**Hand-over after visit: CNC cylindrical grinder with gantry loader, for a motor maker's rotor shop**

The customer grinds the cores of small motor rotors. One operator now lays in each part by hand and can't leave the machine. They want a CNC cylindrical grinder with its own gantry loader. We should plan for 60 cells a year.

**The part.** Steel core 28 mm across and 28 mm long, on a 6 mm shaft 110 mm long, 150 g. In the motor it runs on its shaft's journals. The ground diameter must hold 0.01 mm and run true to the journals within 0.01 mm. Heavier rotors may follow, so the loader must carry parts up to 1 kg.

**Running.** At least 120 rotors without attention. The wheel may wait no more than 10 s while a ground rotor is exchanged for a blank. Batches are moved by hand across a flat floor.

**What it must fit**
- Wheels from the customer's stock: 500 x 40 mm, bore 203.2 mm, vitrified, 50 m/s.
- Supply: 380 V three-phase, 18 kW at most; air at 0.5 MPa.
- Their mist extraction, by a DN 100 duct.
- Floor space while running: 3.3 m wide and 2.3 m deep, with nothing above 3.2 m.
- Floor load: 3.5 t for the whole cell.

**Surroundings.** Water-based coolant, grinding grit and mist. People walk past the front. Guarding to ISO 16089.

**Our side.** We are a machine-tool builder with machining, gear cutting, grinding, welding, sheet-metal and electrical shops. Our regular suppliers cover forgings, castings, mouldings, extrusions, stampings, heat treatment, coatings, electronics and motion components.

# The design

**What the rotor asks for**

At 50 m/s a 500 mm wheel turns at 1,910 r/min. The core must run true to two 6 mm journals, so the journals should guide it during grinding. Centres would make the core follow its centre holes. Centreless grinding would guide it by its own rough surface. I lay the journals in two V rests, 54 mm apart, and turn the rotor by a roller from above. The loader then only has to lower the part.

On the wheel's side the rests end 13 mm from the work axis. The finished core reaches 14 mm, so the 40 mm wheel passes them by 1 mm.

**Turning a loose rotor**

A polyurethane roller, 90 mm across, sits on a swinging arm with a 90 W gearmotor. The air cylinder gives 17 N m, which is 17 / 0.17 = 100 N at the roller. At an assumed friction of 0.4 it holds 40 N of wheel drag, or 40 x 50 = 2 kW of grinding. That suits finishing, but not the full 8 kW that the wheel's drive may give. Beyond 2 kW the wheel would spin the rotor up, so the control must cap the grinding power; the cap has still to be set from the measured friction.

The rotor is laid in 3 mm from a hardened stop. The roller is skewed by 1.5 degrees and runs it home in 3 / tan 1.5° = 115 mm of surface travel, about 0.7 s. An air-lifted probe measures the core from below while it is ground.

**Two slides side by side**

A cross slide under the wheelhead would make some 300 kg ride on both axes. Instead the lighter table, about 120 kg loaded, carries work and dresser along Z (300 mm), and the wheelhead feeds along X (170 mm). The dresser sits 200 mm left of the work, so one Z stroke serves both.

Each slide has two size 30 ball rails and a 32 x 10 ball screw. Accelerating the wheelhead at 2 m/s² takes 600 N, and the X servo gives 4,700 N. The Z servo gives 3,000 N for 240 N.

The bed is cast iron with 25 mm ribs and walls that are 42 mm thick at the foot. A welded bed would need stress relief each time and damps less, and 60 a year justify a pattern. Table, wheel slide and spindle housing are cast too. They have draft and 3 mm of stock on the machined pads. The bed's deck falls 1:100 to a sump.

**Wheel, spindle and guard**

A motor in line with the spindle would end at 705 + 389 + 330 = 1,424 mm, before any coupling, and the chamber's wall begins at 1,426 mm. The motor therefore lies behind the spindle and drives it 1:1 by a flat belt. Its 70 N m gives 13.6 kW at the wheel's 1,860 r/min; the inverter caps the drive at 8 kW.

The spindle is 16MnCr5, turned, case-hardened and ground, in four 65 x 100 angular-contact bearings. Wheel and clamps weigh about 40 kg, 98 mm ahead of the front pair's middle. That is 38 N m, or 1.4 N/mm² in the 65 mm journal, so stiffness sets the diameter. Purge air through a 0.3 mm gap keeps slurry out.

The guard's walls are 8 mm plate, welded, with a screwed cover. A separate monitor, with its own sensor on the spindle's pulley, trips at 1,900 r/min; 1,950 would let a new wheel reach 51 m/s, 2 per cent over its rating.

**144 rotors within reach**

Lying down, four abreast in 18 rows, a 480 mm wide pallet would hold 72 rotors. Standing, it holds 8 x 18 = 144. Each core rests on the pallet with its shaft in a funnelled hole. The wrist must then tip each part by 90 degrees.

The gantry moves only along and up. A third gantry axis would have to hang the ram up to 600 mm further from its beam. Instead a dock pins the cart by its pallet and steps it in 35 mm rows, 595 mm in all. Cart and rotors weigh about 70 kg and need some 20 N to roll, at 3 per cent of their weight; the actuator gives 215 N. A second cart waits beside the first.

**Exchange within ten seconds**

A single gripper would have to visit the pallet between unloading and loading. That adds 1.6 s of traverse, 1.4 s of lift and 1.1 s of pitch at top speed. I use two grippers, 90 degrees apart. They take turns: each serves four slots and fetches back its own rotors.

With them, the exchange takes four lift strokes (1.5 s), 360 degrees of swivel (1.0 s), two shutter strokes (1.6 s), and short traverses and jaws (0.4 s). That is 4.5 s before ramps and valve delays. Drive arm and table move while the shutter does, and the rotor's run to its stop adds up to 0.7 s.

**Loader loads against drives**

- Traverse: about 36 kg at 5 m/s² needs 180 N; the drive gives 450 N.
- Lift: about 16 kg needs 157 N to hold and 237 N to accelerate at 5 m/s²; the drive gives 630 N and has a brake.
- Pitch: two 1 kg parts at 204 mm need 4.0 N m, and the grippers and fingers about 1 N m more. While the lift accelerates it is half as much again, about 7.6 N m; the drive gives 7.8 N m, and 23 N m at its peak.
- Swivel: the same parts need 1.8 N m at worst, and 2.8 N m while the lift accelerates; the drive gives 2.4 N m, and 4.8 N m at its peak.

The beam is 120 x 120 x 10 steel tube. A column at its free end would stand where the carts run, so the beam overhangs, and the ram runs up to 590 mm beyond the column's middle. Under 350 N the beam bends there by 350 x 590² x 1,990 / (3 x 210,000 x 8.2 million) = 0.05 mm. Post and column both stand on the bed's casting, the column by a bolted side base, so loader and rests keep their places to each other.

**How the pieces are made**

Enclosure panels are 2 mm steel, laser cut and bent, with pressed-in nuts where 2 mm is too thin for a thread. Columns and cart frames are sawn tube, welded. The beam gets milled seats, 1 mm deep, because raw tube isn't flat enough for rails. Carriage plate, wrist cheeks, yoke, gripper bracket and fingers are milled aluminium; the fingers are hard-anodised against wear. The wrist's belt cover is sintered PA12, which needs no tool. Spindle housing, bearing housings, grippers and fingers each sit on one round and one diamond pin, so that hole distances may scatter.

Guides, screws, racks, motors, reducers, grippers, dresser, valves and controls are bought.

**Cables, coolant and air**

Cabinet cables enter the chamber through sealed grommets in its roof. One energy chain runs behind the beam, and a second loops over to the ram. The gripper tubes run down inside the ram. Leads to table and wheelhead hang in free loops. Coolant drains through a magnetic separator, a filter bag and two weirs to the pump.

**Building and servicing it**

Plinth panels, rails and bench-built screw drives go on the bed first, then table, wheel slide, fixture and wheelhead. The post is set before the chamber closes round it. Side base, column and beam follow. The carriage runs on from the beam's free end before the last stop block is fitted. Two rear hatches reach wheel, belt and X motor; the tank stands below them, and can be dragged out.

**Check against the brief**

- **Diameter and run-out, 0.01 mm:** to be tested. Loader and grinder share a frame, so loader movement during grinding needs watching; if it shows on the core, the loader must stand still for the finishing pass.
- **120 rotors:** met, 144.
- **Batches moved by hand:** met; each cart has a handle and four castors, and needs some 20 N to roll.
- **Exchange in 10 s:** to be tested; 4.5 s plus ramps, valve delays and the run to the stop.
- **1 kg parts:** the drives hold them; the grip is to be tested. A 1 kg part, 45 mm from the fingers, pulls with 0.44 N m, or 0.67 N m at 5 m/s², and 65 N on 10 mm wide tips would resist only about 0.65 N m. The tips are therefore 16 mm wide, resist 65 x 0.016 = 1.04 N m and clear the V rests by 45 - 3 - 33 - 8 = 1 mm as the rotor is laid in. Parts above 0.5 kg also get gentler ramps of 2.5 m/s², at which 1 kg pulls with 0.55 N m.
- **Stock wheels:** met; the hub has a 203.1 mm seat for the 203.2 mm bore, a new wheel runs at 1,860 r/min, 48.7 m/s, and the speed monitor trips at 1,900 r/min, 49.7 m/s.
- **Floor and height:** met without the cart bay's guarding; 2.96 x 2.06 m over castor pedals, handles and tank, and 2.86 m with the ram fully up. Fence and curtain must fit into the 0.34 m of width and 0.24 m of depth that are left, which is to be checked against the loader's stopping time.
- **Mass 3.5 t:** met by estimate, 3.05 t and less than 0.1 t of coolant. The bay's fence and curtain come on top, and must be weighed against the 0.35 t left.
- **Supply:** met for power, but not yet shown for all of the air. 21.6 kW is connected, and 19.4 kW without the dresser, so the wheel mustn't draw full power while slides and loader accelerate. The spindle inverter caps its drive at 8 kW. That leaves 21.6 - 15 + 8 = 14.6 kW, and 3.4 kW for losses; the wheel runs up more slowly. Air at 0.5 MPa is met for the drive arm: its cylinder pulls with 0.5 x 691 = 346 N on a 60 mm lever, or 20.7 N m before friction, against the 17 N m counted on. For grippers, shutter, dock, gauges and purge it isn't shown; their needs must be checked at that pressure.
- **DN 100 duct:** met by a spigot on the rear wall, 99 mm across.
- **Coolant, grit and mist:** to be tested; aprons and a bellows shield the slides, and purge air the spindle's bearings.
- **ISO 16089:** missed, as the cart bay is open and X can drive the wheel into the fixture; the rest is to be assessed. We supply a fence and a light curtain for the bay with the cell, and the safety circuit has a spare input for them. The loader's stopping time has still to be measured. From it follow the curtain's distance, in front of the cart handles, and the fence's place and height.
- **60 a year:** not shown, and not costed; the chosen processes suit such numbers, but the hours per cell have to be worked out against the shops' capacity.

Three weak spots remain. With a new wheel, X would run the wheel into the fixture before it met its buffer, so only the control's limit protects them. A struck wheel can burst, and a hard stop would come too late, as dressing takes a new wheel 3 mm past the V rests' front. X needs a safe position monitor, set for Z and the wheel's wear, and a slow approach to the fixture. The monitor's limits, the approach speed and X's stopping distance have still to be worked out; whether it stops in time is to be tested. The V rests' tenons have 0.02 mm of room and their inserts 0.04 mm, so some will need fitting by hand. The door pane and the bosses round it are both 12 mm thick, so a thin pane would sit loose. It needs a soft seal under its frame, and higher bosses; their sizes have still to be worked out from the pane's tolerance.

The model that follows has neither the X monitor nor the bay's guarding, and both hold up its release. It also lacks the pane's seal.

design.py (build123d, millimetres) builds the pieces and their assembly, and ends with product, the parts list, where each made piece names the folder of its shop programs. Part 1 of 9:

FILE: design.py
"""Rotor grinder with gantry loader, double gripper and two pallet carts."""

import functools
import math
import re
from dataclasses import dataclass, field, replace

from build123d import *


# ---------------------------------------------------------------- sizes

SHEET = 2
LAP = 25  # width of a bolting flange
PIN_UNDER, PIN_LAND, PIN_RELIEF, PIN_SUNK = 0.04, 0.2, 30, 0.5  # a diamond pin's head: under its hole's size, lands in diameters, angle of the flats, start below the joint face
PIN_TIGHT = 0.02  # its shank is tight in an H7 hole, so that it can't turn

# Enclosure
WIDTH, DEPTH = 1430, 1320
PLINTH_INSET, PLINTH_FRONT, PLINTH_FOOT, SKIRT = 5, 25, 35, 695
PLINTH_TABS, PLINTH_TAB = (10, 612, 810, 1198), 36
CHAMBER_TOP = 1430
ROOF = CHAMBER_TOP + SHEET
HOOD_X, HOOD_TOP, CABINET_Y = (60, 1405), 2000, 1000
CAGE_END, CAGE_TOP = 2560, 2015
MESH, MESH_PITCH, MESH_COLUMNS, MESH_SIDE_COLUMNS, MESH_ROWS, MESH_SILL = (50, 47), (59.5, 56), 18, 10, 8, 95
DOORWAY, DOOR_X, DOOR_Z, DOOR_Y, DOOR_TRAVEL = (671, 1251, 838, 1413), (610, 1260), (810, 1422), 8, 520
DOOR_WINDOW, DOOR_HANDLE_X, DOOR_HANDLE_Z = (680, 1152, 1033, 1346), 1228, (996, 1306)
PANE_LAP, PANE_THICK, PANE_FRAME, PANE_BOSS = 30, 12, 3, 16  # the pane is clamped from inside
DOOR_BLOCKS_X, DOOR_RAIL, DOOR_RAIL_Y, DOOR_TRACK_Z = (720, 1190), (165, 1060), 38, 780
TRIM_X = (1251, 1355)
FLAP, FLAP_WINDOW, FLAP_PANE, FLAP_GAP = (685, 1355, 1438, 1950), (779, 1269, 1487, 1896), (752, 1294, 1463, 1917), 2
HINGES_Z, HINGE_Y, FLAP_HANDLE_X, FLAP_HANDLE_Z = (1539, 1841), -7, 712, (1640, 1740)
HATCH, SHUTTER_TRAVEL, SHUTTER_Y, ROOF_VALVES = (650, 1025, 285, 640), 400, 700, (1150, 880)
CONSOLE, CONSOLE_Y, CONSOLE_PLATE = (25, 566, 1035, 1556), -170, (60, 632, 853, 1583)
CNC, CNC_SCREEN, PANEL = (85, 523, 1293, 1521), (131, 369, 1335, 1512), (85, 520, 1052, 1290)
KEY, KEY_PITCH, KEY_COLUMN, KEY_ROWS = 20, (27.3, 26.3), 127, (1191, 1094)
BUTTON_HOLE, PANEL_SHEET = 22.5, 3
BUTTONS = {"mode": (137, 1110), "feed": (402, 1217), "speed": (400, 1155), "lamp": (472, 1249), "reset": (473, 1206), "power": (475, 1155), "start": (361, 1097), "hold": (415, 1097), "stop": (470, 1099)}
BEACON, VENT = (106, -100), (453, -85)
PENDANT = (1598, -10, 1450)

# Bed
BED, BED_FOOT, DECK, PAD, WAY_TOP, BED_WALL, BED_RIB = (30, 1400, 50, 1260), 50, 640, 660, 760, 42, 25
BED_RIBS_X, BED_RIBS_Y, RIM, RIM_INSET, WAY_WIDTH, CAST_STOCK = (490, 940), (665,), 44, 14, 40, 3
FEET_X, FEET_Y = (160, 735, 1310), (88, 1222)
BED_CLAMPS = [(x, y) for x in (150, 600, 1290) for y in (190, 900, 1130)]
DRAIN, DRAIN_WAY, DRAIN_BORE, MOUNT_X = (640, 1010), (640, 520), 50, 1394
DECK_FALL, SUMP, CLAMP_BOSS = 1 / 100, (140, 18), 654  # the deck falls from all sides to a sump round the drain
HOIST_HOLES, HOIST_WAY = [(y, 360) for y in (200, 1110)], 60  # M20 for swivel hoist rings, behind plugs in the plinth
RAIL_SHOULDER = 4  # the front Z rail and the left X rail are pushed against a milled edge

# Ball guides: rail width, height, screw, pitch, grip; block width, length, height, gap, hole spans along and across
GUIDES = {20: (20, 17.5, 5, 60, 9, 44, 77, 30, 4.6, 36, 32), 30: (28, 26, 8, 80, 14, 60, 97, 45, 6, 40, 40)}
# Servo motors: pilot, bolt circle, screw, flange thickness, shaft diameter and length, corner relief
SERVOS = {130: (110, 145, 8, 12, 22, 44, 38), 80: (70, 90, 5, 8, 19, 35, 24), 60: (50, 70, 4, 7, 8, 46, 17)}

# Slides and ball screws
WORK_X, WORK_Y, AXIS_Z = 800, 520, 1000
SLIDE_Z, SLIDE_TOP = WAY_TOP + GUIDES[30][7], 850
SCREW_Z, SCREW_D, LEAD, NUT_LENGTH, NUT_FLANGE, BUFFER = 730, 32, 10, 92, 12, 10
HOUSING, BELL, THRUST_BEARING, BEARING_WALL = 45, 95, (25, 62, 15), 12
HOUSING_GAP, CAP_GAP = 0.5, 1  # every cap's flange but the front spindle cap's stands off its housing, so that its screws nip the outer rings
Z_RANGE, Z_MIDDLE, Z_GAUGE, Z_RAIL, Z_BLOCKS, Z_DRIVE_X = (-150, 150), 420, 220, (350, 760), (560, 900), 936
X_RANGE, X_MIDDLE, X_GAUGE, X_RAIL, X_BLOCKS, X_DRIVE_Y = (-160, 10), 950, 240, (630, 560), (845, 1130), 932
Z_MOTOR, X_MOTOR = 180, 200
TABLE, WHEEL_SLIDE = (-320, 310, -150, 150), (-170, 250, -110, 450)
TABLE_CLAMPS, SLIDE_CLAMPS = [(x, y) for x in (-170, 200) for y in (-45, 15)], [(x, y) for x in (-60, 195) for y in (130, 380)]
APRONS, APRON_LAP, BELLOWS_Y = (280, 150), 20, (592, 790)

# Wheelhead, along the spindle from the wheel's middle
WHEEL_X, SPINDLE_Y, WHEEL, WHEEL_BORE = 705, 850, (500, 40), 203.2
NOSE, TAPER = (-32, 33, 63), 5  # 1:5 spindle nose
SPINDLE_BEARING, SPINDLE_BEARINGS_X, HEAD_X, HEAD_R = (65, 100, 18), (80, 98, 344, 362), (70, 390 - CAP_GAP), 73
EARS, EAR_REACH = (130, 330), 108
MOTOR_Y, MOTOR_X, MOTOR_FRAME, MOTOR_FOOT = 300, (70, 400), 260, 149
PULLEY, PULLEY_CROWN, PULLEY_X, PULLEY_BORE, PULLEY_KEY = 130, 0.4, (410, 470), 48, (14, 9, 45)
GUARD_X, GUARD_R, GUARD_SHEET, GUARD_BOSS = (-51, 52), 270, 8, 20  # plate as ISO 16089 asks for this wheel at 50 m/s
GUARD_FOOT = (120, 80, 150, 16)
BLOTTER, CLAMP_RING, FLANGE, RELIEF = 0.5, (228, 260), 28, 1.5  # hub and flange bear on the wheel in this ring only
DOVETAIL, DOVETAIL_WIDTH, DOVETAIL_DEPTH, DOVETAIL_ANGLE, WEIGHT_TURNS = 226, 25, 10, 76, (30, 150, 270)  # groove for the balance weights
COLLAR, SEAL_GAP, PURGE_GROOVE, PURGE_TURN, SPEED_HOLES = 78, 0.3, (84, 3, 7), 67.5, 96

# Fixture, work drive, dresser and gauge
ROTOR, ROTOR_SHAFT = (28, 28), (6, 110)  # the workpiece
FIXTURE, TEE_Y, REST_SPAN, REST_WIDTH = (690, 1085, 465, 545, 900), 492, 54, 12
TENON, V_PAD, TAPER_PINS = 3.5, (14, 8), [(WORK_X, 505), (1072, 505)]  # the fixture swivels on the first pin, and two screws set it against the second
ROLLER_SKEW, DROP = 1.5, 3  # a rotor is laid in this far from the stop, and the skewed roller runs it home
ROLLER, ARM, ARM_TILT, ARM_LEVER, ARM_X, ARM_THICK, CHEEK_GAP, CHEEK = 90, 170, 35, 60, 828, 12, 40, 10
CYLINDER_LENGTH, ROD_RANGE, ARM_SWING, PIVOT, PIN_PRESS = 160, (-3, 37), (-2.8, 37.5), 12, 0.03  # the roller lands 3 mm of stroke before the piston does
DRESSER_X, DRESSER_Y, DRESSER_FOOT, DIAMOND = 600, 465, 70, 130
GAUGE_X, GAUGE_PITCH, GAUGE_HEADS, GAUGE_STROKE, MASTER_SPAN, STAND_TOP = 1025, 58, 4, 15, 104, 1105

# Loader
GRIPPER_TILT, GRIPPER_APEX, GRIPPER_FACE, GRIPPER, JAW_STROKE, JAW, FINGER_V = 45, 32, 62, (70, 28, 48), 6, 12, 90
JAW_RESERVE = 1.2  # the stroke that each jaw has left when its V meets the shaft
FINGER_CRANK, FINGER_TIP, FINGER_BRIDGE = 48, 16, (68, 80)  # the fingers reach down between standing rotors, and the wrist stays above them
RAM_X, RAM_Y = 2060, WORK_Y + round(GRIPPER_APEX * math.sin(math.radians(GRIPPER_TILT)))
RAM, RAM_LENGTH, RAM_FOOT, SLOT_OFFSET, WRIST_Z = 60, 1055, 1380, 15, 1210
CARRIAGE_Y, CARRIAGE_PLATE = RAM_Y + RAM / 2 + GUIDES[20][7], 16
BEAM_X, BEAM, BEAM_WALL, BEAM_Z = (200, 2480), 120, 10, 1940
RAIL_Y, BEAM_SEAT, SEAT_WIDTH = CARRIAGE_Y + CARRIAGE_PLATE + GUIDES[20][7], 1, 30  # milled seats for rails and rack
BEAM_Y = RAIL_Y - BEAM_SEAT
TRAVERSE, TRAVERSE_GAUGE, TRAVERSE_BLOCKS, TRAVERSE_RAIL, CARRIAGE_X = (-1430, 190), 70, (-210, 35), (370, 1970), (-255, 85)
LIFT_BLOCKS, LIFT_PINION_Z, TRAVERSE_PINION_X, SHELF_Z = (-80, 96), 120, -200, 108
LIFT_STOP, LIFT_STOPS_Z, LIFT_BUFFER, LIFT_EAR, CRUISE = (38, 28, 14), (-134, 150), (22, 15, 6), 48, 400  # behind the ram
MODULE, PINION_TEETH, RACK, RACK_PITCH_LINE, RACK_SCREW_PITCH, TRAVERSE_RACK = 1.5, 32, (16, 17), 7, 100, (400, 1820)
REDUCER, REDUCER_SHAFT, TRAVERSE_RATIO, LIFT_RATIO, PITCH_RATIO = 115, (20, 45), 5, 7, 80
CHEEK_X, WRIST_MOTOR_Z, WRIST_PULLEYS, WRIST_BELT_X, YOKE, YOKE_FLOOR = 36, 88.3, (23, 34), 74, 34, (-30, -22)
TRAVERSE_MOTOR_LENGTH, LIFT_MOTOR_LENGTH, WRIST_MOTOR_LENGTH, PITCH_RANGE, SWIVEL_RANGE = 160, 175, 68, (-90, 90), (-90, 180)
JUNCTION_BOX, RAM_WAY = (-100, 38, 490, 568), (13, 512)
POST_X, COLUMN_X, COLUMN_DEPTH, UPPER_COLUMN_X = 260, (1460, 1760), 150, (1560, 1760)
SIDE_BASE, SIDE_DECK, SIDE_BOX = (1430, 1824, 100, 900, 440), 630, (1724, 810)
NEST, NEST_Z = (1780, 1900, 100, 800), 818
CHAIN_BEND, CHAIN_ENDS, CHAIN_Y, CHAIN_SECTION, CHAIN_PITCH, CHAIN_RADIUS = (925, 1965, 2232), (1200, 1815, 2270), 945, (60, 45), 46, 78
LOOP_X, LOOP_TOP, LOOP_Y, LOOP_SECTION, LOOP_FOOT, LOOP_RADIUS = (-102, -44), 2510, (473, 683), 30, 2205, 73

# Carts
CARTS_X, CART_Y, CART_TRACK, WHEELBASE, TUBE, CART_TOP = (2115, 2625), -30, 440, 770, 40, 729
CROSS_Z, SIDE_Z, CASTOR, CASTOR_WHEEL, CASTOR_TRAIL, CART_PLATE = 520, 130, 92, 75, 24, 6
CASTOR_TURNS = ((70, 0, 180, 180), (60, 80, 170, 195))
HANDLE, HANDLE_Z, HANDLE_REACH, HANDLE_BEND = 32, (615, 785), 260, 50
PALLET, PALLET_Z, SLOTS, SLOT_PITCH, SLOT_WIDTH, NEST_HOLE, SLOT_START = (480, 910), (775, 800), 8, 50, 14, 6.5, 140
ROWS, ROW_PITCH, SLOT_DEPTH, NEST_LEAD = 18, 35, 15, 12  # a funnelled hole for each rotor in the slots' floors

# The dock holds the left cart by its pallet, and steps it under the loader row by row
INDEX_X, INDEX_Y, INDEX_RANGE, INDEX_BEAM, INDEX_SLIDER = 1794, 670, (-5, 600), (60, 80, 5), (60, 100, 37)
DOCK_PLATE, DOCK_PLAY, GUIDE_PIN, GUIDE_PINS_Y = 10, 0.4, (16, 50, 21), (490, 740)
DOCK_PIN, DOCK_PIN_RANGE, DOCK_CYLINDER, NOTCH_ANGLE = 20, (-18, 2), (-85, -20, 52, 48), 60

# Cabinet and coolant tank
BACKPLATE_Y, BACKPLATE, DRIVE_ROW_Z, DIN_Z, DIN_RAIL, BOARD, BOARD_AT = 1019, 4, 1850, 1570, (400, 665), (200, 100), (1170, 1570)
BACKPLATE_BACK = BACKPLATE_Y - BACKPLATE
BRANCH_Z, BRANCH_RAIL, RESISTOR, FILTERS_Z, FILTER = 1535, (140, 170), (60, 240, 30), (-90, 150), (130, 14)
GROMMET, CONSOLE_WAY, CABINET_WAY, REAR_WAYS = 11, (300, 1490), (360, 1520), ((900, 1380), (940, 1340))
TANK, BASKET_X, SEPARATOR, SEPARATOR_PORTS, WEIRS = (250, 1050, 1350, 1750, 300), 330, (220, 240, 250), (50, 140), 250

# ---------------------------------------------------------------- features

CUT = Mode.SUBTRACT
WAYS = {"+x": (1, 0, 0), "-x": (-1, 0, 0), "+y": (0, 1, 0), "-y": (0, -1, 0), "+z": (0, 0, 1), "-z": (0, 0, -1)}
ABOVE, BELOW = (Align.CENTER, Align.CENTER, Align.MIN), (Align.CENTER, Align.CENTER, Align.MAX)
PITCH = {3: 0.5, 4: 0.7, 5: 0.8, 6: 1, 8: 1.25, 10: 1.5, 12: 1.75, 16: 2, 20: 2.5, 24: 3}
CLEARANCE = {3: 3.4, 4: 4.5, 5: 5.5, 6: 6.6, 8: 9, 10: 11, 12: 13.5, 16: 17.5}
COUNTERBORE = {3: 6.5, 4: 8, 5: 10, 6: 11, 8: 15, 10: 18, 12: 20}
CAP_HEAD = {3: (5.5, 2.5), 4: (7, 3), 5: (8.5, 4), 6: (10, 5), 8: (13, 6), 10: (16, 8), 12: (18, 10), 16: (24, 14)}  # ISO 4762: head, key
BUTTON_HEAD = {3: (5.7, 2), 4: (7.6, 2.5), 5: (9.5, 3), 6: (10.5, 4), 8: (14, 5)}  # ISO 7380: head, key
NUTS = {4: (7, 3.2), 5: (8, 4.7)}  # ISO 4032: flats, height
CLINCH = {3: (4.2, 6.3, 1.5), 4: (5.4, 7.9, 2)}  # self-clinching nuts: hole, body, height
SCREW_KINDS = {"ISO4762": "Cap screw", "ISO7380": "Button screw", "ISO4026": "Set screw"}
open_threads, fitted_screws = [], {}


def piece(build):
    """Builds a piece once, and keeps the threads that were cut in it."""
    @functools.cache
    @functools.wraps(build)
    def built(*sizes):
        open_threads.append([])
        part = build(*sizes)
        part.threads = open_threads.pop()
        return part
    return built


def point(axis, level, u=0, v=0):
    """A point at that level along the axis; u and v are the other two coordinates, in the order x, y, z."""
    return {"x": (level, u, v), "y": (u, level, v), "z": (u, v, level)}[axis[-1]]


def plane(axis, level):
    return {"x": Plane.YZ.offset(level), "y": Plane.XZ.offset(-level), "z": Plane.XY.offset(level)}[axis[-1]]


def facing(way, level, spots=((0, 0),)):
    """Places on a face, with their z axes pointing out of it."""
    return [Plane(point(way, level, *spot), x_dir=(0, 1, 0) if way[1] == "x" else (1, 0, 0), z_dir=WAYS[way]).location for spot in spots]


def grid(us, vs):
    return [(u, v) for u in us for v in vs]


def row(first, pitch, count):
    return [first + k * pitch for k in range(count)]


def pair(middle, span):
    return [middle - span / 2, middle + span / 2]


def ring(circle, count=4, start=45, centre=(0, 0)):
    turns = [math.radians(start + 360 * k / count) for k in range(count)]
    return [(centre[0] + circle / 2 * math.cos(a), centre[1] + circle / 2 * math.sin(a)) for a in turns]


def box_outline(u0, u1, v0, v1, r=0):
    return [(u0, v0, r), (u1, v0, r), (u1, v1, r), (u0, v1, r)]


def outline_sketch(corners):
    """A polygon through (u, v) or (u, v, corner radius)."""
    with BuildSketch() as sketch:
        area = sum(a[0] * b[1] - b[0] * a[1] for a, b in zip(corners, corners[1:] + corners[:1]))
        Polygon(*[c[:2] for c in corners[::1 if area > 0 else -1]], align=None)
        for radius in {c[2] for c in corners if len(c) > 2 and c[2]}:
            spots = [c[:2] for c in corners if c[2:] == (radius,)]
            fillet([v for v in sketch.vertices() if any(math.dist((v.X, v.Y), s) < 1e-4 for s in spots)], radius)
    return sketch.sketch


def raise_faces(axis, faces, a, b, mode):
    extrude([f for face in faces for f in (plane(axis, a) * face).faces()], b - a, dir=WAYS["+" + axis[-1]], mode=mode)


def prism(axis, corners, a, b, mode=Mode.ADD, at=((0, 0),)):
    """Extrudes an outline from a to b along the axis, once at each place of the pattern."""
    sketch = outline_sketch(corners)
    raise_faces(axis, [Pos(*spot) * sketch for spot in at], a, b, mode)


def block(x0, x1, y0, y1, z0, z1, mode=Mode.ADD, r=0, axis="z"):
    """A rectangular extrusion whose edges along the axis have the radius r."""
    spans = {"x": sorted((x0, x1)), "y": sorted((y0, y1)), "z": sorted((z0, z1))}
    a, b = spans.pop(axis)
    prism(axis, box_outline(*sum(spans.values(), []), r), a, b, mode)


def inset(outline, by):
    return [edge + by * way for edge, way in zip(outline, (1, -1, 1, -1))]


def slab(outline, y0, y1, r=0, mode=Mode.ADD):
    """A plate that stands in the front's plane; its outline is (x0, x1, z0, z1)."""
    prism("y", box_outline(*outline, r), y0, y1, mode)


def drum(axis, d, a, b, at=((0, 0),), mode=Mode.ADD):
    """Round bosses, or holes, from a to b along the axis."""
    with Locations(*facing("+" + axis[-1], min(a, b), at)):
        Cylinder(d / 2, abs(b - a), align=ABOVE, mode=mode)


def turned(axis, steps, mode=Mode.ADD, at=(0, 0)):
    """Revolves a closed profile of (diameter, place along the axis)."""
    place = facing("+" + axis[-1], 0, [at])[0]
    profile = place * (Plane.XZ * outline_sketch([(s[0] / 2, *s[1:]) for s in steps]))
    revolve(profile.faces(), Axis(place.position, WAYS["+" + axis[-1]]), mode=mode)


def seat(axis, d, mouth, floor, at=(0, 0), lead=0.5):
    """A bore with a lead-in chamfer at its mouth."""
    turned(axis, [(0, mouth), (d + 2 * lead, mouth), (d, mouth + math.copysign(lead, floor - mouth)), (d, floor), (0, floor)], CUT, at)


def folded(axis, path, a, b, t=SHEET, r=None, mode=Mode.ADD):
    """Sheet bent along a path of (u, v), from a to b along the axis; the metal lies left of the path."""
    r = r or t
    ways = [(Vector(*q) - Vector(*p)).normalized() for p, q in zip(path, path[1:])]
    near, far = [], []
    for spot, before, after in zip(path, ways[:1] + ways, ways + ways[-1:]):
        left = Vector(-before.Y - after.Y, before.X + after.X) / (1 + before.dot(after))
        turn = before.cross(after).Z
        radii = (0, 0) if abs(turn) < 1e-9 else (r + t, r) if turn > 0 else (r, r + t)
        near.append((*spot, radii[0]))
        far.append((spot[0] + t * left.X, spot[1] + t * left.Y, radii[1]))
    prism(axis, near + far[::-1], a, b, mode)


def flange(way, level, side, edge, a, b, length, t=SHEET, ears=(0, 0)):
    """A flange folded back from a panel that looks that way; its outside looks to that side, and ears close its corners."""
    axis, back, out = way[1], -int(way[0] + "1"), int(side[0] + "1")
    along = next(n for n in "xyz" if n not in (axis, side[1]))
    path = [(edge - 3 * t * out, level), (edge, level), (edge, level + back * length)]
    folded(along, path[::out * back] if side[1] < axis else [p[::-1] for p in path][::-out * back], a, b, t)
    if any(ears):
        spans = {axis: (level + 2 * t * back, level + back * length), side[1]: (edge, edge - t * out), along: (a - ears[0], b + ears[1])}
        block(*spans["x"], *spans["y"], *spans["z"])


def pan(way, level, u0, u1, v0, v1, flanges, spans=None, t=SHEET):
    """A panel whose outside looks that way, with flanges on its u0, u1, v0 and v1 sides (0 for none); spans shortens some."""
    across, edges = [n for n in "xyz" if n != way[1]], (u0, u1, v0, v1)
    face = [edge + (2 * t, -2 * t)[k % 2] * bool(length) for k, (edge, length) in enumerate(zip(edges, flanges))]
    prism(way, box_outline(*face), *sorted((level, level - t * int(way[0] + "1"))))
    for k, length in enumerate(flanges):
        others = slice(2, 4) if k < 2 else slice(0, 2)
        if length:
            ears = (0, 0) if k in (spans or {}) else [0.9 * t * bool(other) for other in flanges[others]]
            flange(way, level, "-+"[k % 2] + across[k // 2], edges[k], *(spans or {}).get(k, face[others]), length, t, ears)


def drafted(way, corners, root, tip, angle=1.5, mode=Mode.ADD):
    """A cast pad that narrows from its root to its tip."""
    extrude((plane(way, root) * outline_sketch(corners)).faces(), abs(tip - root), dir=WAYS[way], taper=angle, mode=mode)


def note_thread(place, d, depth, male=False, pitch=None, **hand):
    ends = [[round(c, 3) for c in (place * Pos(0, 0, z)).position] for z in (0, -depth)]
    open_threads[-1].append({"male": male, "d": d, "pitch": pitch or PITCH[d], "from": ends[0], "to": ends[1], **hand})


def thread(axis, d, a, b, male, pitch=None, at=(0, 0), **hand):
    """Lists a thread that runs from a to b on a plain diameter."""
    note_thread(facing(("+" if a > b else "-") + axis[-1], a, [at])[0], d, abs(a - b), male, pitch, **hand)


@dataclass(frozen=True)
class Screws:
    """Like screws: grip is what they pass before the thread, sunk the depth of their counterbores, places their heads' seats."""
    d: int
    length: float
    grip: float
    places: list
    sunk: float = 0
    standard: str = "ISO4762"
    names: list = field(default_factory=list, init=False)

    def on(self, *homes):
        return replace(self, places=[home * p for home in homes for p in self.places])

    def seen_from(self, home):
        return self.on(home.inverse())

    def copies(self):
        """The screws in their places; they take the next numbers of their kind."""
        kind = f"{SCREW_KINDS[self.standard]} M{self.d}x{self.length}"
        fitted = fitted_screws.setdefault(kind, (f"{self.standard} M{self.d}x{self.length}", []))[1]
        self.names[:] = [f"{kind}-{len(fitted) + k + 1}" for k in range(len(self.places))]
        fitted += self.names
        return [place * make_screw(self.standard, self.d, self.length) for place in self.places]

    def nuts(self):
        return [place * Pos(0, 0, -self.grip) * Rot(180, 0, 0) for place in self.places]

    def only(self, *numbers):
        return replace(self, places=[self.places[k] for k in numbers])


def cover_screws(way, level, spots, grip=SHEET, d=4, length=8):
    return Screws(d, length, grip, facing(way, level, spots), 0, "ISO7380")


def clear(*sets):
    """Clearance holes and counterbores."""
    for s in sets:
        with Locations(*s.places):
            Cylinder(CLEARANCE[s.d] / 2, s.grip, align=BELOW, mode=CUT)
            if s.sunk:
                Cylinder(COUNTERBORE[s.d] / 2, s.sunk, align=ABOVE, mode=CUT)


def pin_holes(places, d, depth, home=Pos()):
    """Reamed holes for dowels that stand across a joint at these places: along their z axes, or against them if the depth is negative."""
    with Locations(*[home.inverse() * place for place in places]):
        Cylinder(d / 2, abs(depth), align=ABOVE if depth > 0 else BELOW, mode=CUT)


def clinch(panel, home=Pos()):
    """The holes for a panel's clinch nuts."""
    for s in CLINCHED[panel]:
        with Locations(*[p * Pos(0, 0, -s.grip) for p in s.seen_from(home).places]):
            Cylinder(CLINCH[s.d][0] / 2, SHEET, align=BELOW, mode=CUT)


def tap(*sets, through=0):
    """Tapped holes, blind with the tap's run-out, or through a wall of that thickness."""
    for s in sets:
        depth = through or math.ceil(s.length - s.grip + 1.6 * PITCH[s.d])
        mouths = [p * Pos(0, 0, -s.grip) for p in s.places]
        with Locations(*mouths):
            Cylinder(s.d / 2, depth, align=BELOW, mode=CUT)
            if not through:
                Cylinder(round(s.d - PITCH[s.d] + 0.01, 1) / 2, depth + 2 * PITCH[s.d], align=BELOW, mode=CUT)
        for mouth in mouths:
            note_thread(mouth, s.d, depth)


# ---------------------------------------------------------------- places and screws

HOME = Pos()


def rail_screws(size, length, reach):
    _, height, d, pitch, grip = GUIDES[size][:5]
    count = int((length - 28) // pitch) + 1
    return Screws(d, reach, grip, facing("+z", grip, grid(row((length - (count - 1) * pitch) / 2, pitch, count), [0])), height - grip)


def block_screws(size, length, grip, sunk=0):
    d, height, along, across = GUIDES[size][2], GUIDES[size][7], *GUIDES[size][9:]
    return Screws(d, length, grip, facing("+z", height + grip, grid(pair(0, along), pair(0, across))), sunk)


def rack_screws(length, reach):
    return Screws(4, reach, 12, facing("+z", 12, grid(row(30, RACK_SCREW_PITCH, int((length - 60) // RACK_SCREW_PITCH) + 1), [0])), RACK[1] - 12)


def servo_screws(size):
    _, circle, d, flange = SERVOS[size][:4]
    return Screws(d, {130: 25, 80: 20, 60: 16}[size], flange, facing("+z", flange, ring(circle)))


def frame(origin, x, z):
    return Plane(origin, x_dir=WAYS[x], z_dir=WAYS[z]).location


def diamond_places(pairs):
    """The second place of each pair of pins, turned so that a diamond pin's lands lie across the line to the first."""
    return [Plane(b.position, x_dir=a.position - b.position, z_dir=b.z_axis.direction).location for a, b in zip(pairs[::2], pairs[1::2])]


ALONG_X = frame((0, 0, 0), "+y", "+x")
FEET_AT = facing("+z", 0, grid(FEET_X, FEET_Y))
HOIST_THREADS = Screws(20, 0, 0, facing("-x", BED[0], HOIST_HOLES) + facing("+x", BED[1], HOIST_HOLES))
HOIST_PLUGS_AT = facing("-x", PLINTH_INSET, HOIST_HOLES) + facing("+x", WIDTH - PLINTH_INSET, HOIST_HOLES)
RIM_SCREWS = [cover_screws("+z", PAD + 2 * SHEET, spots, 2 * SHEET, 6, 16) for spots in (
    grid(row(190, 350, 4), [BED[2] + 34]), grid([190, 450, 700, 1270], [BED[3] - 24]), grid([BED[0] + 34], row(200, 300, 4)), grid([BED[1] - 34], row(200, 300, 4)))]

# Slides: a drive's frame lies on its screw, at the inner face of the housing next to the motor
Z_RAILS_AT = [Pos(Z_RAIL[0], y, WAY_TOP) for y in pair(Z_MIDDLE, Z_GAUGE)]
X_RAILS_AT = [frame((x, X_RAIL[0], WAY_TOP), "+y", "+z") for x in pair(X_MIDDLE, X_GAUGE)]
Z_BLOCKS_AT = [Pos(x, y, WAY_TOP) for x, y in grid(Z_BLOCKS, pair(Z_MIDDLE, Z_GAUGE))]
X_BLOCKS_AT = [frame((x, y, WAY_TOP), "+y", "+z") for y, x in grid(X_BLOCKS, pair(X_MIDDLE, X_GAUGE))]
Z_RAIL_SCREWS, X_RAIL_SCREWS = rail_screws(30, Z_RAIL[1], 30).on(*Z_RAILS_AT), rail_screws(30, X_RAIL[1], 30).on(*X_RAILS_AT)
Z_BLOCK_SCREWS, X_BLOCK_SCREWS = (block_screws(30, 40, 31, 14).on(*places) for places in (Z_BLOCKS_AT, X_BLOCKS_AT))
Z_DRIVE, X_DRIVE = Pos(Z_DRIVE_X, Z_MIDDLE, SCREW_Z), frame((X_MIDDLE, X_DRIVE_Y, SCREW_Z), "+y", "+z")
Z_SPAN, X_SPAN = (hi - lo + NUT_LENGTH + 2 * BUFFER for lo, hi in (Z_RANGE, X_RANGE))
Z_END, X_END = Z_DRIVE * Pos(-Z_SPAN, 0, 0) * Rot(0, 0, 180), X_DRIVE * Pos(-X_SPAN, 0, 0) * Rot(0, 0, 180)
Z_NUT, X_NUT = Z_DRIVE * Pos(-BUFFER - Z_RANGE[1] - NUT_FLANGE, 0, 0), X_DRIVE * Pos(-BUFFER - X_RANGE[1] - NUT_FLANGE, 0, 0)
THRUST_AT = [Pos(x, 0, 0) for x in row(BEARING_WALL, THRUST_BEARING[2], 2)]
THRUST_END = BEARING_WALL + 2 * THRUST_BEARING[2]
FEED_MOTOR = Pos(HOUSING + BELL, 0, 0) * ALONG_X
HOUSING_SCREWS = Screws(10, 70, 53, facing("+z", PAD - SCREW_Z + 53, grid([HOUSING / 2], pair(0, 104))), 70)
HOUSING_DOWELS = facing("+z", PAD - SCREW_Z, grid([HOUSING / 2], pair(0, 60)))
BELL_SCREWS = Screws(6, 30, 18 + HOUSING_GAP, facing("+x", HOUSING + 18, ring(90)), BELL - 18)
NUT_SCREWS = Screws(8, 25, NUT_FLANGE, facing("+x", NUT_FLANGE, ring(65, 2, 30) + ring(65, 2, -30)))
BRACKET_SCREWS = Screws(10, 45, 30, facing("+z", SLIDE_Z - SCREW_Z + 30, grid(pair(-25, 26), pair(0, 70))), 15)
FEED_MOTOR_SCREWS = servo_screws(130).on(FEED_MOTOR)
Z_HOUSING_SCREWS, Z_BELL_SCREWS, Z_CAP_SCREWS, Z_NUT_SCREWS, Z_BRACKET_SCREWS, Z_MOTOR_SCREWS = HOUSING_SCREWS.on(Z_DRIVE, Z_END), BELL_SCREWS.on(Z_DRIVE), BELL_SCREWS.on(Z_END), NUT_SCREWS.on(Z_NUT), BRACKET_SCREWS.on(Z_NUT), FEED_MOTOR_SCREWS.on(Z_DRIVE)
X_HOUSING_SCREWS, X_BELL_SCREWS, X_CAP_SCREWS, X_NUT_SCREWS, X_BRACKET_SCREWS, X_MOTOR_SCREWS = HOUSING_SCREWS.on(X_DRIVE, X_END), BELL_SCREWS.on(X_DRIVE), BELL_SCREWS.on(X_END), NUT_SCREWS.on(X_NUT), BRACKET_SCREWS.on(X_NUT), FEED_MOTOR_SCREWS.on(X_DRIVE)
HOUSINGS_AT = (Z_DRIVE, Z_END, X_DRIVE, X_END)
DOWELS_AT, THRUST_BEARINGS_AT = [home * p for home in HOUSINGS_AT for p in HOUSING_DOWELS], [home * p * ALONG_X for home in HOUSINGS_AT for p in THRUST_AT]
TABLE_AT, SLIDE_AT = Pos(WORK_X, Z_MIDDLE, SLIDE_Z), Pos(X_MIDDLE, SPINDLE_Y, SLIDE_Z)
APRONS_AT = [TABLE_AT * Pos(TABLE[0], 0, SLIDE_TOP - SLIDE_Z) * Rot(0, 0, 180), TABLE_AT * Pos(TABLE[1], 0, SLIDE_TOP - SLIDE_Z)]
APRON_SCREWS = cover_screws("+z", SHEET, grid([-APRON_LAP / 2], row(-100, 100, 3)), d=5, length=12)
TABLE_APRON_SCREWS = APRON_SCREWS.on(*APRONS_AT)
BELLOWS_AT = Pos(X_MIDDLE, BELLOWS_Y[0], WAY_TOP)
BELLOWS_FRONT_SCREWS = Screws(5, 16, 5, facing("+z", WAY_TOP + 5, grid(pair(X_MIDDLE, X_GAUGE), [BELLOWS_Y[0] - 8])))
BELLOWS_REAR_SCREWS = Screws(5, 25, 14, facing("-z", SLIDE_Z - 14, grid(pair(X_MIDDLE, X_GAUGE + 46), [BELLOWS_Y[1] - 6])))

# Wheelhead
HEAD = Pos(WHEEL_X, SPINDLE_Y, AXIS_Z)
MOTOR_AT, HEAD_FOOT = HEAD * Pos(0, MOTOR_Y, 0), SLIDE_TOP - AXIS_Z
SPINDLE_BEARINGS_AT = [HEAD * Pos(x, 0, 0) for x in SPINDLE_BEARINGS_X]
CAPS_AT = [HEAD * Pos(HEAD_X[0], 0, 0) * Rot(0, 0, 180), HEAD * Pos(HEAD_X[1] + CAP_GAP, 0, 0)]
CAP_SCREWS = Screws(6, 16, 4, facing("+x", 4, ring(124)), 6)
FRONT_CAP_SCREWS, REAR_CAP_SCREWS = CAP_SCREWS.on(CAPS_AT[0]), replace(CAP_SCREWS, grip=4 + CAP_GAP).on(CAPS_AT[1])
PURGE_PORT = Screws(5, 6, 0, [Rot(PURGE_TURN - 90, 0, 0) * Pos(sum(PURGE_GROOVE[1:]) / 2, 0, 70)], 0, "ISO4026")
PURGE_AT, PURGE_PLUG = CAPS_AT[0] * PURGE_PORT.places[0], PURGE_PORT.on(CAPS_AT[1])
GUARD_SCREWS = Screws(10, 35, 10 + GUARD_SHEET, facing("+x", 10 + GUARD_SHEET, ring(124, 4, 0))).on(CAPS_AT[0])
GUARD_FOOT_SCREWS = Screws(12, 35, GUARD_FOOT[3], facing("+z", HEAD_FOOT + GUARD_FOOT[3], grid([GUARD_FOOT[0] - 19], pair(sum(GUARD_FOOT[1:3]) / 2, 40)))).on(HEAD)
HEAD_SCREWS = Screws(12, 45, 25, facing("+z", HEAD_FOOT + 25, grid(pair(sum(EARS) / 2, 150), pair(0, 184))), 8).on(HEAD)
HEAD_CLAMPS = grid([sum(EARS) / 2], pair(0, 184))
HEAD_DOWELS_AT = [HEAD * place for place in facing("+z", HEAD_FOOT, list(zip(pair(sum(EARS) / 2, 76), pair(0, 184))))]
MOTOR_FOOT_SCREWS = Screws(10, 35, 18, facing("+z", HEAD_FOOT + 18, grid(pair(sum(MOTOR_X) / 2, 180), pair(0, 278)))).on(MOTOR_AT)
BELT_SLACK, CAM, CAM_THROW = 10, 32, 5  # the motor comes forward in its slots to take a new belt, and two cams push it back
CAMS_AT = [MOTOR_AT * Pos(x, -MOTOR_FOOT - CAM / 2 - CAM_THROW, HEAD_FOOT) for x in pair(sum(MOTOR_X) / 2, 180)]
CAM_HEIGHT, CAM_HEXAGON = 12, 17
CAM_SCREW = Screws(10, 60, 45, facing("+z", 45))
CAM_SCREWS = CAM_SCREW.on(*CAMS_AT)
PULLEYS_AT = [home * Pos(PULLEY_X[0], 0, 0) for home in (HEAD, MOTOR_AT)]
PULLEY_SCREW = Screws(10, 30, 10, facing("+x", PULLEY_X[1] - PULLEY_X[0] + 8))
SPINDLE_END_SCREW, MOTOR_END_SCREW = (PULLEY_SCREW.on(place) for place in PULLEYS_AT)
WHEEL_FACE = WHEEL[1] / 2 + BLOTTER
FLANGE_FACE = -WHEEL_FACE - FLANGE
FLANGE_SCREWS = Screws(8, 40, 22, facing("-x", -40, ring(178, 8, 0)), -40 - FLANGE_FACE).on(HEAD)
PULLER_HOLES = Screws(8, 16, 0, facing("-x", -36, ring(100, 2, 0)))
WEIGHTS_AT = [HEAD * place for place in facing("-x", FLANGE_FACE, [ring(DOVETAIL, 1, turn)[0] for turn in WEIGHT_TURNS])]
BALANCE_SCREW = Screws(8, DOVETAIL_DEPTH, 0, [HOME], 0, "ISO4026")
BALANCE_SCREWS = BALANCE_SCREW.on(*WEIGHTS_AT)
GUARD_LIP = [(-205, 196), (-160, GUARD_R)]
LIP_BEND = math.atan2(GUARD_LIP[1][1] - GUARD_LIP[0][1], GUARD_LIP[1][0] - GUARD_LIP[0][0])
OCTAGON, BOSS_R = round(GUARD_R * math.tan(math.pi / 8)), GUARD_R - GUARD_BOSS / 2
BOSS_INSET = OCTAGON - GUARD_BOSS / 2 * math.tan(math.pi / 8)  # each boss lies in a bend of the band, and is welded to it
GUARD_BOSSES = [(BOSS_INSET, -BOSS_R), (BOSS_R, -BOSS_INSET), (BOSS_R, BOSS_INSET), (BOSS_INSET, BOSS_R), (GUARD_LIP[1][0] + GUARD_BOSS / 2 * math.tan(LIP_BEND / 2), BOSS_R)]
GUARD_BOSSES_AT = [HEAD * p for p in facing("+x", GUARD_X[0], GUARD_BOSSES)]
GUARD_COVER_SCREWS = Screws(10, 30, GUARD_SHEET, facing("-x", GUARD_X[0] - GUARD_SHEET, GUARD_BOSSES)).on(HEAD)
NOZZLE_Y, NOZZLE_R = -105, 263
NOZZLE_AT = HEAD * Pos(0, NOZZLE_Y, GUARD_R + GUARD_SHEET)
BELT_GUARD, BELT_GUARD_X = (-80, MOTOR_Y + 80, 85), (404, 490)
BELT_GUARD_SCREWS = cover_screws("+z", HEAD_FOOT + SHEET, grid(pair(sum(BELT_GUARD_X) / 2, 50), [BELT_GUARD[0] - 14, BELT_GUARD[1] + 14]), d=5, length=12).on(HEAD)
SPEED_SENSOR_AT = HEAD * facing("+x", BELT_GUARD_X[1] + SHEET, [(0, SPEED_HOLES / 2)])[0]

# On the table
FIXTURE_AT = Pos(FIXTURE[0], TEE_Y, SLIDE_TOP)
FIXTURE_SCREWS = Screws(8, 50, 36, facing("+z", SLIDE_TOP + 36, grid(row(FIXTURE[0] + 20, 115, 4), [FIXTURE[3] - 20])), FIXTURE[4] - SLIDE_TOP - 36)
TAPER_PINS_AT = facing("+z", SLIDE_TOP, TAPER_PINS)
TAPER_SCREWS = Screws(6, 16, 0, [facing(way, TAPER_PINS[1][1] + side * 20, [(TAPER_PINS[1][0], SLIDE_TOP + 7)])[0] for way, side in (("-y", -1), ("+y", 1))], 0, "ISO4026")
RESTS_AT = [Pos(x, WORK_Y, AXIS_Z) for x in pair(WORK_X, REST_SPAN) + pair(GAUGE_X, MASTER_SPAN)]
WORK_AT = Pos(WORK_X, WORK_Y, AXIS_Z)
STOP_AT = Pos(WORK_X - ROTOR_SHAFT[1] / 2 - REST_WIDTH / 2, WORK_Y, AXIS_Z)
REST_SCREW = Screws(6, 35, 28, facing("+z", FIXTURE[4] - AXIS_Z + 18, [(0, TEE_Y - WORK_Y)]))
REST_SCREWS = REST_SCREW.on(*RESTS_AT, STOP_AT, WORK_AT)
TEE_NUTS_AT = [p * Pos(0, 0, -REST_SCREW.grip) for p in REST_SCREWS.places]
ROLLER_AT = WORK_AT * Rot(0, 0, ROLLER_SKEW) * Rot(ARM_TILT, 0, 0) * Pos(0, 0, (ROLLER + ROTOR[0]) / 2)
ARM_AT = ROLLER_AT * Pos(ARM_X - WORK_X, -ARM, 0)
ARM_PIVOT = ARM_AT * Rot(-ARM_TILT, 0, 0)
ARM_WAY, ROD_WAY = ARM_PIVOT.x_axis.direction, ARM_PIVOT.y_axis.direction
LEVER_AT = ARM_PIVOT * Pos(0, 0, -ARM_LEVER)
CYLINDER_AT = LEVER_AT * Pos(0, -CYLINDER_LENGTH, 0)
GEARMOTOR_AT = ARM_AT * Pos(ARM_THICK / 2, ARM, 0)
GEARMOTOR_SCREW = Screws(5, 16, 6, facing("-x", -6, ring(94)), 6)
GEARMOTOR_SCREWS = GEARMOTOR_SCREW.on(GEARMOTOR_AT)
ROLLER_X = WORK_X - ARM_X - ARM_THICK / 2
ROLLER_SCREW = cover_screws("-x", ROLLER_X - 10, [(0, 0)], 2.5, 5, 12).on(GEARMOTOR_AT)
ARM_FOOT = round(SLIDE_TOP - ARM_PIVOT.position.Z, 2)
ARM_FOOT_SCREWS = Screws(8, 25, 11, facing("+z", ARM_FOOT + 11, grid([0], (-55, 15))), 9).on(ARM_PIVOT)
LEFT_CHEEK_SCREWS, RIGHT_CHEEK_SCREWS = (Screws(6, 20, CHEEK, facing(way, side * (CHEEK_GAP / 2 + CHEEK), grid((-35, -5, 35), [ARM_FOOT + 10]))).on(ARM_PIVOT) for way, side in (("-x", -1), ("+x", 1)))
CHEEKS_AT = [ARM_PIVOT * Pos(x, 0, 0) for x in pair(0, CHEEK_GAP + CHEEK)]
LEFT_BUSHES_AT, RIGHT_BUSHES_AT = ([home * turn for home in (ARM_PIVOT, CYLINDER_AT)] for turn in (Rot(0, 0, 180), HOME))
DRESSER_AT = Pos(DRESSER_X, DRESSER_Y, AXIS_Z)
DRESSER_SCREWS = Screws(8, 110, AXIS_Z - DRESSER_FOOT + 15 - SLIDE_TOP, facing("+z", 15 - DRESSER_FOOT, grid(pair(-60, 44), pair(0, 120)))).on(DRESSER_AT)
STAND_AT = Pos(GAUGE_X, FIXTURE[3], SLIDE_TOP)
STAND_SCREWS = Screws(6, 30, 18, facing("+y", 18, grid(pair(0, 36), (14, 38))), 8).on(STAND_AT)
GAUGE_BAR_AT = Pos(GAUGE_X, FIXTURE[3] + 26, STAND_TOP)
GAUGE_BAR_SCREWS = Screws(5, 25, 14, facing("+z", 14, grid(pair(0, 30), [0])), 12).on(GAUGE_BAR_AT)
GAUGE_HEADS_AT = [GAUGE_BAR_AT * Pos(x, -10, 13) for x in row(-GAUGE_PITCH * (GAUGE_HEADS - 1) / 2, GAUGE_PITCH, GAUGE_HEADS)]
GAUGE_HEAD_SCREW = Screws(5, 25, 16, facing("-y", -16), 6)
GAUGE_HEAD_SCREWS = GAUGE_HEAD_SCREW.on(*GAUGE_HEADS_AT)

# Chamber, doors, hood and cage
CORNER_Z, HOOD_CORNER_Z, CAGE_Z = row(760, 300, 3), row(1490, 225, 3), row(ROOF + (CAGE_TOP - ROOF) / 2 - 225, 225, 3)
CORNER_SCREWS = [cover_screws(way, x, grid([y], CORNER_Z)) for y in (15, DEPTH - 15) for way, x in (("-x", 0), ("+x", WIDTH))]
ROOF_SCREWS = cover_screws("+z", ROOF, grid([30], (16, DEPTH - 16)) + grid((18, WIDTH - 16), row(160, 330, 4)))
DOOR_RAIL_AT = Pos(DOOR_RAIL[0], DOOR_RAIL_Y, DOOR_TRACK_Z)
DOOR_BLOCKS_AT = [Pos(x, DOOR_RAIL_Y, DOOR_TRACK_Z) for x in DOOR_BLOCKS_X]
DOOR_RAIL_SCREWS, DOOR_BLOCK_SCREWS = rail_screws(20, DOOR_RAIL[1], 16).on(DOOR_RAIL_AT), replace(block_screws(20, 8, SHEET), standard="ISO7380").on(*DOOR_BLOCKS_AT)
DOOR_STOPS_AT = [Pos(x, DOOR_RAIL_Y, DOOR_TRACK_Z) for x in (DOOR_BLOCKS_X[0] - DOOR_TRAVEL - GUIDES[20][6] / 2 - 10, DOOR_BLOCKS_X[1] + GUIDES[20][6] / 2 + 10)]
BUMPER_SCREW = Screws(5, 25, 16, facing("+z", 16), 8)
DOOR_STOP_SCREWS = [BUMPER_SCREW.on(place) for place in DOOR_STOPS_AT]
DOOR_HANDLE_SCREWS = Screws(6, 16, 2 * SHEET, facing("+y", DOOR_Y + SHEET, grid([DOOR_HANDLE_X], DOOR_HANDLE_Z)), 0, "ISO7380")
DOOR_PANE = inset(DOOR_WINDOW, -PANE_LAP)
PANE_EDGE = inset(DOOR_PANE, -PANE_BOSS / 2 - 2)
PANE_BOSSES = grid(row(DOOR_WINDOW[0], (DOOR_WINDOW[1] - DOOR_WINDOW[0]) / 3, 4), PANE_EDGE[2:]) + grid(PANE_EDGE[:2], pair(sum(DOOR_WINDOW[2:]) / 2, 200))
PANE_FRAME_SCREWS = cover_screws("+y", DOOR_Y + SHEET + PANE_THICK + PANE_FRAME, PANE_BOSSES, PANE_FRAME, 6, 12)
TRIM_SCREWS = cover_screws("+y", SHEET, grid([TRIM_X[1] - 20], row(880, 250, 3)))
DOOR_LIP, DOOR_GUIDE_X = 24, (300, 1100)
DOOR_GUIDE_SCREWS = cover_screws("+z", ROOF, grid(row(DOOR_GUIDE_X[0] + 25, 250, 4), [DOOR_Y + DOOR_LIP + 11]), length=12)
LOCK_AT, TONGUE_AT = Pos(DOOR_X[1] + 8, SHEET, 1250), Pos(DOOR_X[1], DOOR_Y + 12, 1250)
TONGUE_SCREWS = cover_screws("-x", -SHEET, grid([0], pair(0, 34)), length=6).on(TONGUE_AT)
LOCK_SCREWS = Screws(4, 35, 29, facing("+y", 27, grid([20], pair(0, 70)))).on(LOCK_AT)
DUCT_AT = Pos(SHEET, 42, 870)
DUCT_SCREWS = Screws(4, 16, 10, facing("-x", -10, grid([0], pair(0, 270))), 22).on(DUCT_AT)
SERVICE_HATCH, SERVICE_HATCHES_AT = (0, 500, 670, 1280), [Pos(x, 0, 0) for x in (200, 760)]  # the left one for the wheel, the right one for belt, spindle motor and X motor
HATCH_SCREWS = cover_screws("+y", DEPTH + SHEET, grid(row(SERVICE_HATCH[0] + 10, 240, 3), (SERVICE_HATCH[2] + 10, SERVICE_HATCH[3] - 10)) + grid(inset(SERVICE_HATCH, 10)[:2], [sum(SERVICE_HATCH[2:]) / 2]))
SERVICE_HATCH_SCREWS = HATCH_SCREWS.on(*SERVICE_HATCHES_AT)
MIST_WAY = (110, 1310)  # for the shop's mist extractor, which keeps the chamber under suction
MIST_AT = facing("+y", DEPTH, [MIST_WAY])[0]
MIST_SCREWS = cover_screws("+z", SHEET, ring(124)).on(MIST_AT)
CORNER_SEALS_AT = [Pos(x, y, PAD + 2 * SHEET) for x, y in grid(pair(WIDTH / 2, WIDTH - 81), (BED[2] + 45.5, BED[3] - 35.5))]
LAMP_AT = Pos(600, DEPTH - SHEET, 1310)
LAMP_SCREWS = cover_screws("+y", SHEET, grid(pair(0, 100), [0])).on(LAMP_AT)

SHUTTER_AT = Pos((HATCH[0] + HATCH[1]) / 2, SHUTTER_Y, ROOF)
SHUTTER_CYLINDER_SCREWS = Screws(4, 16, 10, facing("+z", 10, grid((-82, SHUTTER_TRAVEL + 82), pair(0, 26)))).on(SHUTTER_AT)
SHUTTER_SCREWS = cover_screws("+z", 42, grid(pair(0, 60), pair(0, 20))).on(SHUTTER_AT)
HOOD_FOOT_SCREWS = cover_screws("+z", ROOF + SHEET, grid((200, 550, 1380), [16]), 2 * SHEET, length=10)
HOOD_SIDE_SCREWS = cover_screws("+z", ROOF + SHEET, grid([HOOD_X[0] + 18], row(150, 350, 3)))
HOOD_CORNER_SCREWS = cover_screws("-x", HOOD_X[0], grid([15], HOOD_CORNER_Z))
HOOD_ROOF_SCREWS = cover_screws("+z", HOOD_TOP + SHEET, grid(row(150, 390, 4), [16]) + grid([HOOD_X[0] + 18], (150, 380)))
HINGES_AT = [Pos(FLAP[1] + FLAP_GAP / 2, 0, z) for z in HINGES_Z]
LEAF_SCREWS = Screws(4, 10, 4, facing("-y", -4, grid([14], pair(0, 34))), 0, "ISO7380")
LEAVES_AT = [place * Rot(0, 180, 0) for place in HINGES_AT]
JAMB_LEAF_SCREWS, FLAP_LEAF_SCREWS = LEAF_SCREWS.on(*HINGES_AT), LEAF_SCREWS.on(*LEAVES_AT)
PANE_SCREWS = cover_screws("-y", -4, grid((FLAP_PANE[0] + 13, FLAP_PANE[1] - 13), (FLAP_PANE[2] + 13, FLAP_PANE[3] - 13)), 4, length=10)
FLAP_HANDLE_SCREWS = cover_screws("+y", SHEET, grid([FLAP_HANDLE_X], FLAP_HANDLE_Z))
CATCH_AT = Pos(FLAP[0], SHEET, 1800)
CATCH_STUDS = grid([-17], pair(0, 30))
CATCH_STUDS_AT = [CATCH_AT * place for place in facing("+y", -SHEET, CATCH_STUDS)]
CATCH_NUTS_AT = [place * Pos(0, 0, SHEET + 6) for place in CATCH_STUDS_AT]
CAGE_LENGTH, CAGE_HEIGHT, CAGE_SIDE = CAGE_END - HOOD_X[1], CAGE_TOP - ROOF, DEPTH - 2 * LAP
CAGE_ENDS_AT = [Pos(HOOD_X[1] + CAGE_LENGTH / 2, y, ROOF) * Rot(0, 0, turn) for y, turn in ((0, 0), (DEPTH, 180))]
CAGE_SIDE_AT = Pos(CAGE_END, DEPTH / 2, ROOF) * Rot(0, 0, 90)
CAGE_SCREWS = cover_screws("+x", HOOD_X[1] + SHEET, grid((15, DEPTH - 15), CAGE_Z))
STAY_SCREWS = Screws(6, 16, 4, facing("+z", BEAM_Z + BEAM / 2 + 4, grid((BEAM_X[1] - 60, BEAM_X[1] - 20), [BEAM_Y + 80])))
STAY_CAGE_SCREWS = cover_screws("+x", CAGE_END, grid(pair(BEAM_Y + 80, 30), [CAGE_TOP - 32]))
HOOK_SCREWS = cover_screws("-y", -4, grid(pair(PENDANT[0], 26), [PENDANT[2] + 58]), 4, length=10)

# Console
CONSOLE_BACK = -SHEET
CONSOLE_SCREWS = cover_screws("-y", CONSOLE_BACK - SHEET, grid((100, 500), (1090, 1380, 1510)), 2 * SHEET, length=10)
CONSOLE_LID_SCREWS = [cover_screws(way, z, grid((200, 380), [CONSOLE_Y + 18])) for way, z in (("+z", CONSOLE[3]), ("-z", CONSOLE[2]))]
CNC_SCREWS = cover_screws("-y", CONSOLE_Y - 6, grid((CNC[0] + 8, CNC[1] - 8), (CNC[2] + 8, CNC[3] - 8)), 6, 3, 10)
PANEL_SCREWS = cover_screws("-y", CONSOLE_Y - PANEL_SHEET, grid((PANEL[0] + 8, PANEL[1] - 8), (PANEL[2] + 8, PANEL[3] - 8)), PANEL_SHEET, 3)
KEY_COLUMNS = row(KEY_COLUMN, KEY_PITCH[0], 9)
KEYS = grid(KEY_COLUMNS, row(KEY_ROWS[0], KEY_PITCH[1], 3)) + grid(KEY_COLUMNS[3:7], row(KEY_ROWS[1], KEY_PITCH[1], 3)) + grid(KEY_COLUMNS[7:], [KEY_ROWS[1] + 2 * KEY_PITCH[1]])
KEYBOARD_SCREWS = cover_screws("+y", CONSOLE_Y + 5, [(KEY_COLUMNS[0] - 16, 1262), (KEY_COLUMNS[8] + 16, 1262), (KEY_COLUMNS[3] - 16, 1076), (KEY_COLUMNS[6] + 16, 1076)], 5, 3)
BUTTON_AT = {name: facing("-y", CONSOLE_Y - PANEL_SHEET, [spot])[0] for name, spot in BUTTONS.items()}
CONSOLE_TOP = CONSOLE[3] - SHEET
BEACON_AT, VENT_AT = Pos(*BEACON, CONSOLE_TOP), Pos(*VENT, CONSOLE_TOP)
BEACON_SCREWS = cover_screws("+z", 5, ring(66, 3, 90), 5, length=10).on(BEACON_AT)

# Cabinet: each unit's x, width, height and depth
UNITS = {"spindle inverter": (230, 220, 330, 200), "dresser inverter": (430, 110, 190, 150), "Z drive": (560, 85, 180, 180), "X drive": (670, 85, 180, 180), "traverse drive": (780, 70, 180, 170),
         "lift drive": (870, 70, 180, 170), "wrist drive": (950, 45, 160, 130), "work drive": (1020, 45, 160, 130), "loader controller": (1170, 190, 160, 90)}
UNIT_AT = {name: Pos(x, BACKPLATE_Y, DRIVE_ROW_Z + 95 - high / 2) for name, (x, _, high, _) in UNITS.items()}
unit_screws = lambda high: Screws(4, 8, 4, facing("+y", 4, grid([0], pair(0, high + 16))))
UNIT_SCREWS = Screws(4, 8, 4, [UNIT_AT[name] * p for name, sizes in UNITS.items() for p in unit_screws(sizes[2]).places])
MODULES = {"breaker": (440, 54, 85, 70), "contactor": (500, 55, 90, 100), "safety relay": (545, 23, 100, 115), "speed monitor": (583, 45, 100, 115), "supply": (640, 63, 125, 115), "valve terminals": (770, 150, 50, 45),
           "motor terminals": (930, 130, 60, 50), "branch breakers": (1028, 54, 85, 70), "spindle breaker": (190, 54, 85, 70), "feed breaker": (260, 54, 85, 70)}
MODULE_AT = {name: Pos(sizes[0], BACKPLATE_Y, DIN_Z if sizes[0] > DIN_RAIL[0] else BRANCH_Z) for name, sizes in MODULES.items()}
DIN_RAILS_AT = [Pos(DIN_RAIL[0], BACKPLATE_Y, DIN_Z), Pos(BRANCH_RAIL[0], BACKPLATE_Y, BRANCH_Z)]
DIN_SCREWS = cover_screws("+y", BACKPLATE_Y + 1, grid((DIN_RAIL[0] + 6, 690, sum(DIN_RAIL) - 8), [DIN_Z]), 1, length=6)
BRANCH_SCREWS = cover_screws("+y", BACKPLATE_Y + 1, grid((BRANCH_RAIL[0] + 8, sum(BRANCH_RAIL) - 8), [BRANCH_Z]), 1, length=6)
RESISTOR_AT = Pos(1345, BACKPLATE_Y, 1660)
RESISTOR_SCREWS = unit_screws(RESISTOR[1]).on(RESISTOR_AT)
WIRE_DUCT_Z, WIRE_DUCT_SLOT = 1690, 8  # the duct is sold with slots of this length in its floor
WIRE_DUCT_SCREWS = cover_screws("+y", BACKPLATE_Y + 2, grid(row(420, 420, 3), [WIRE_DUCT_Z]), length=6)
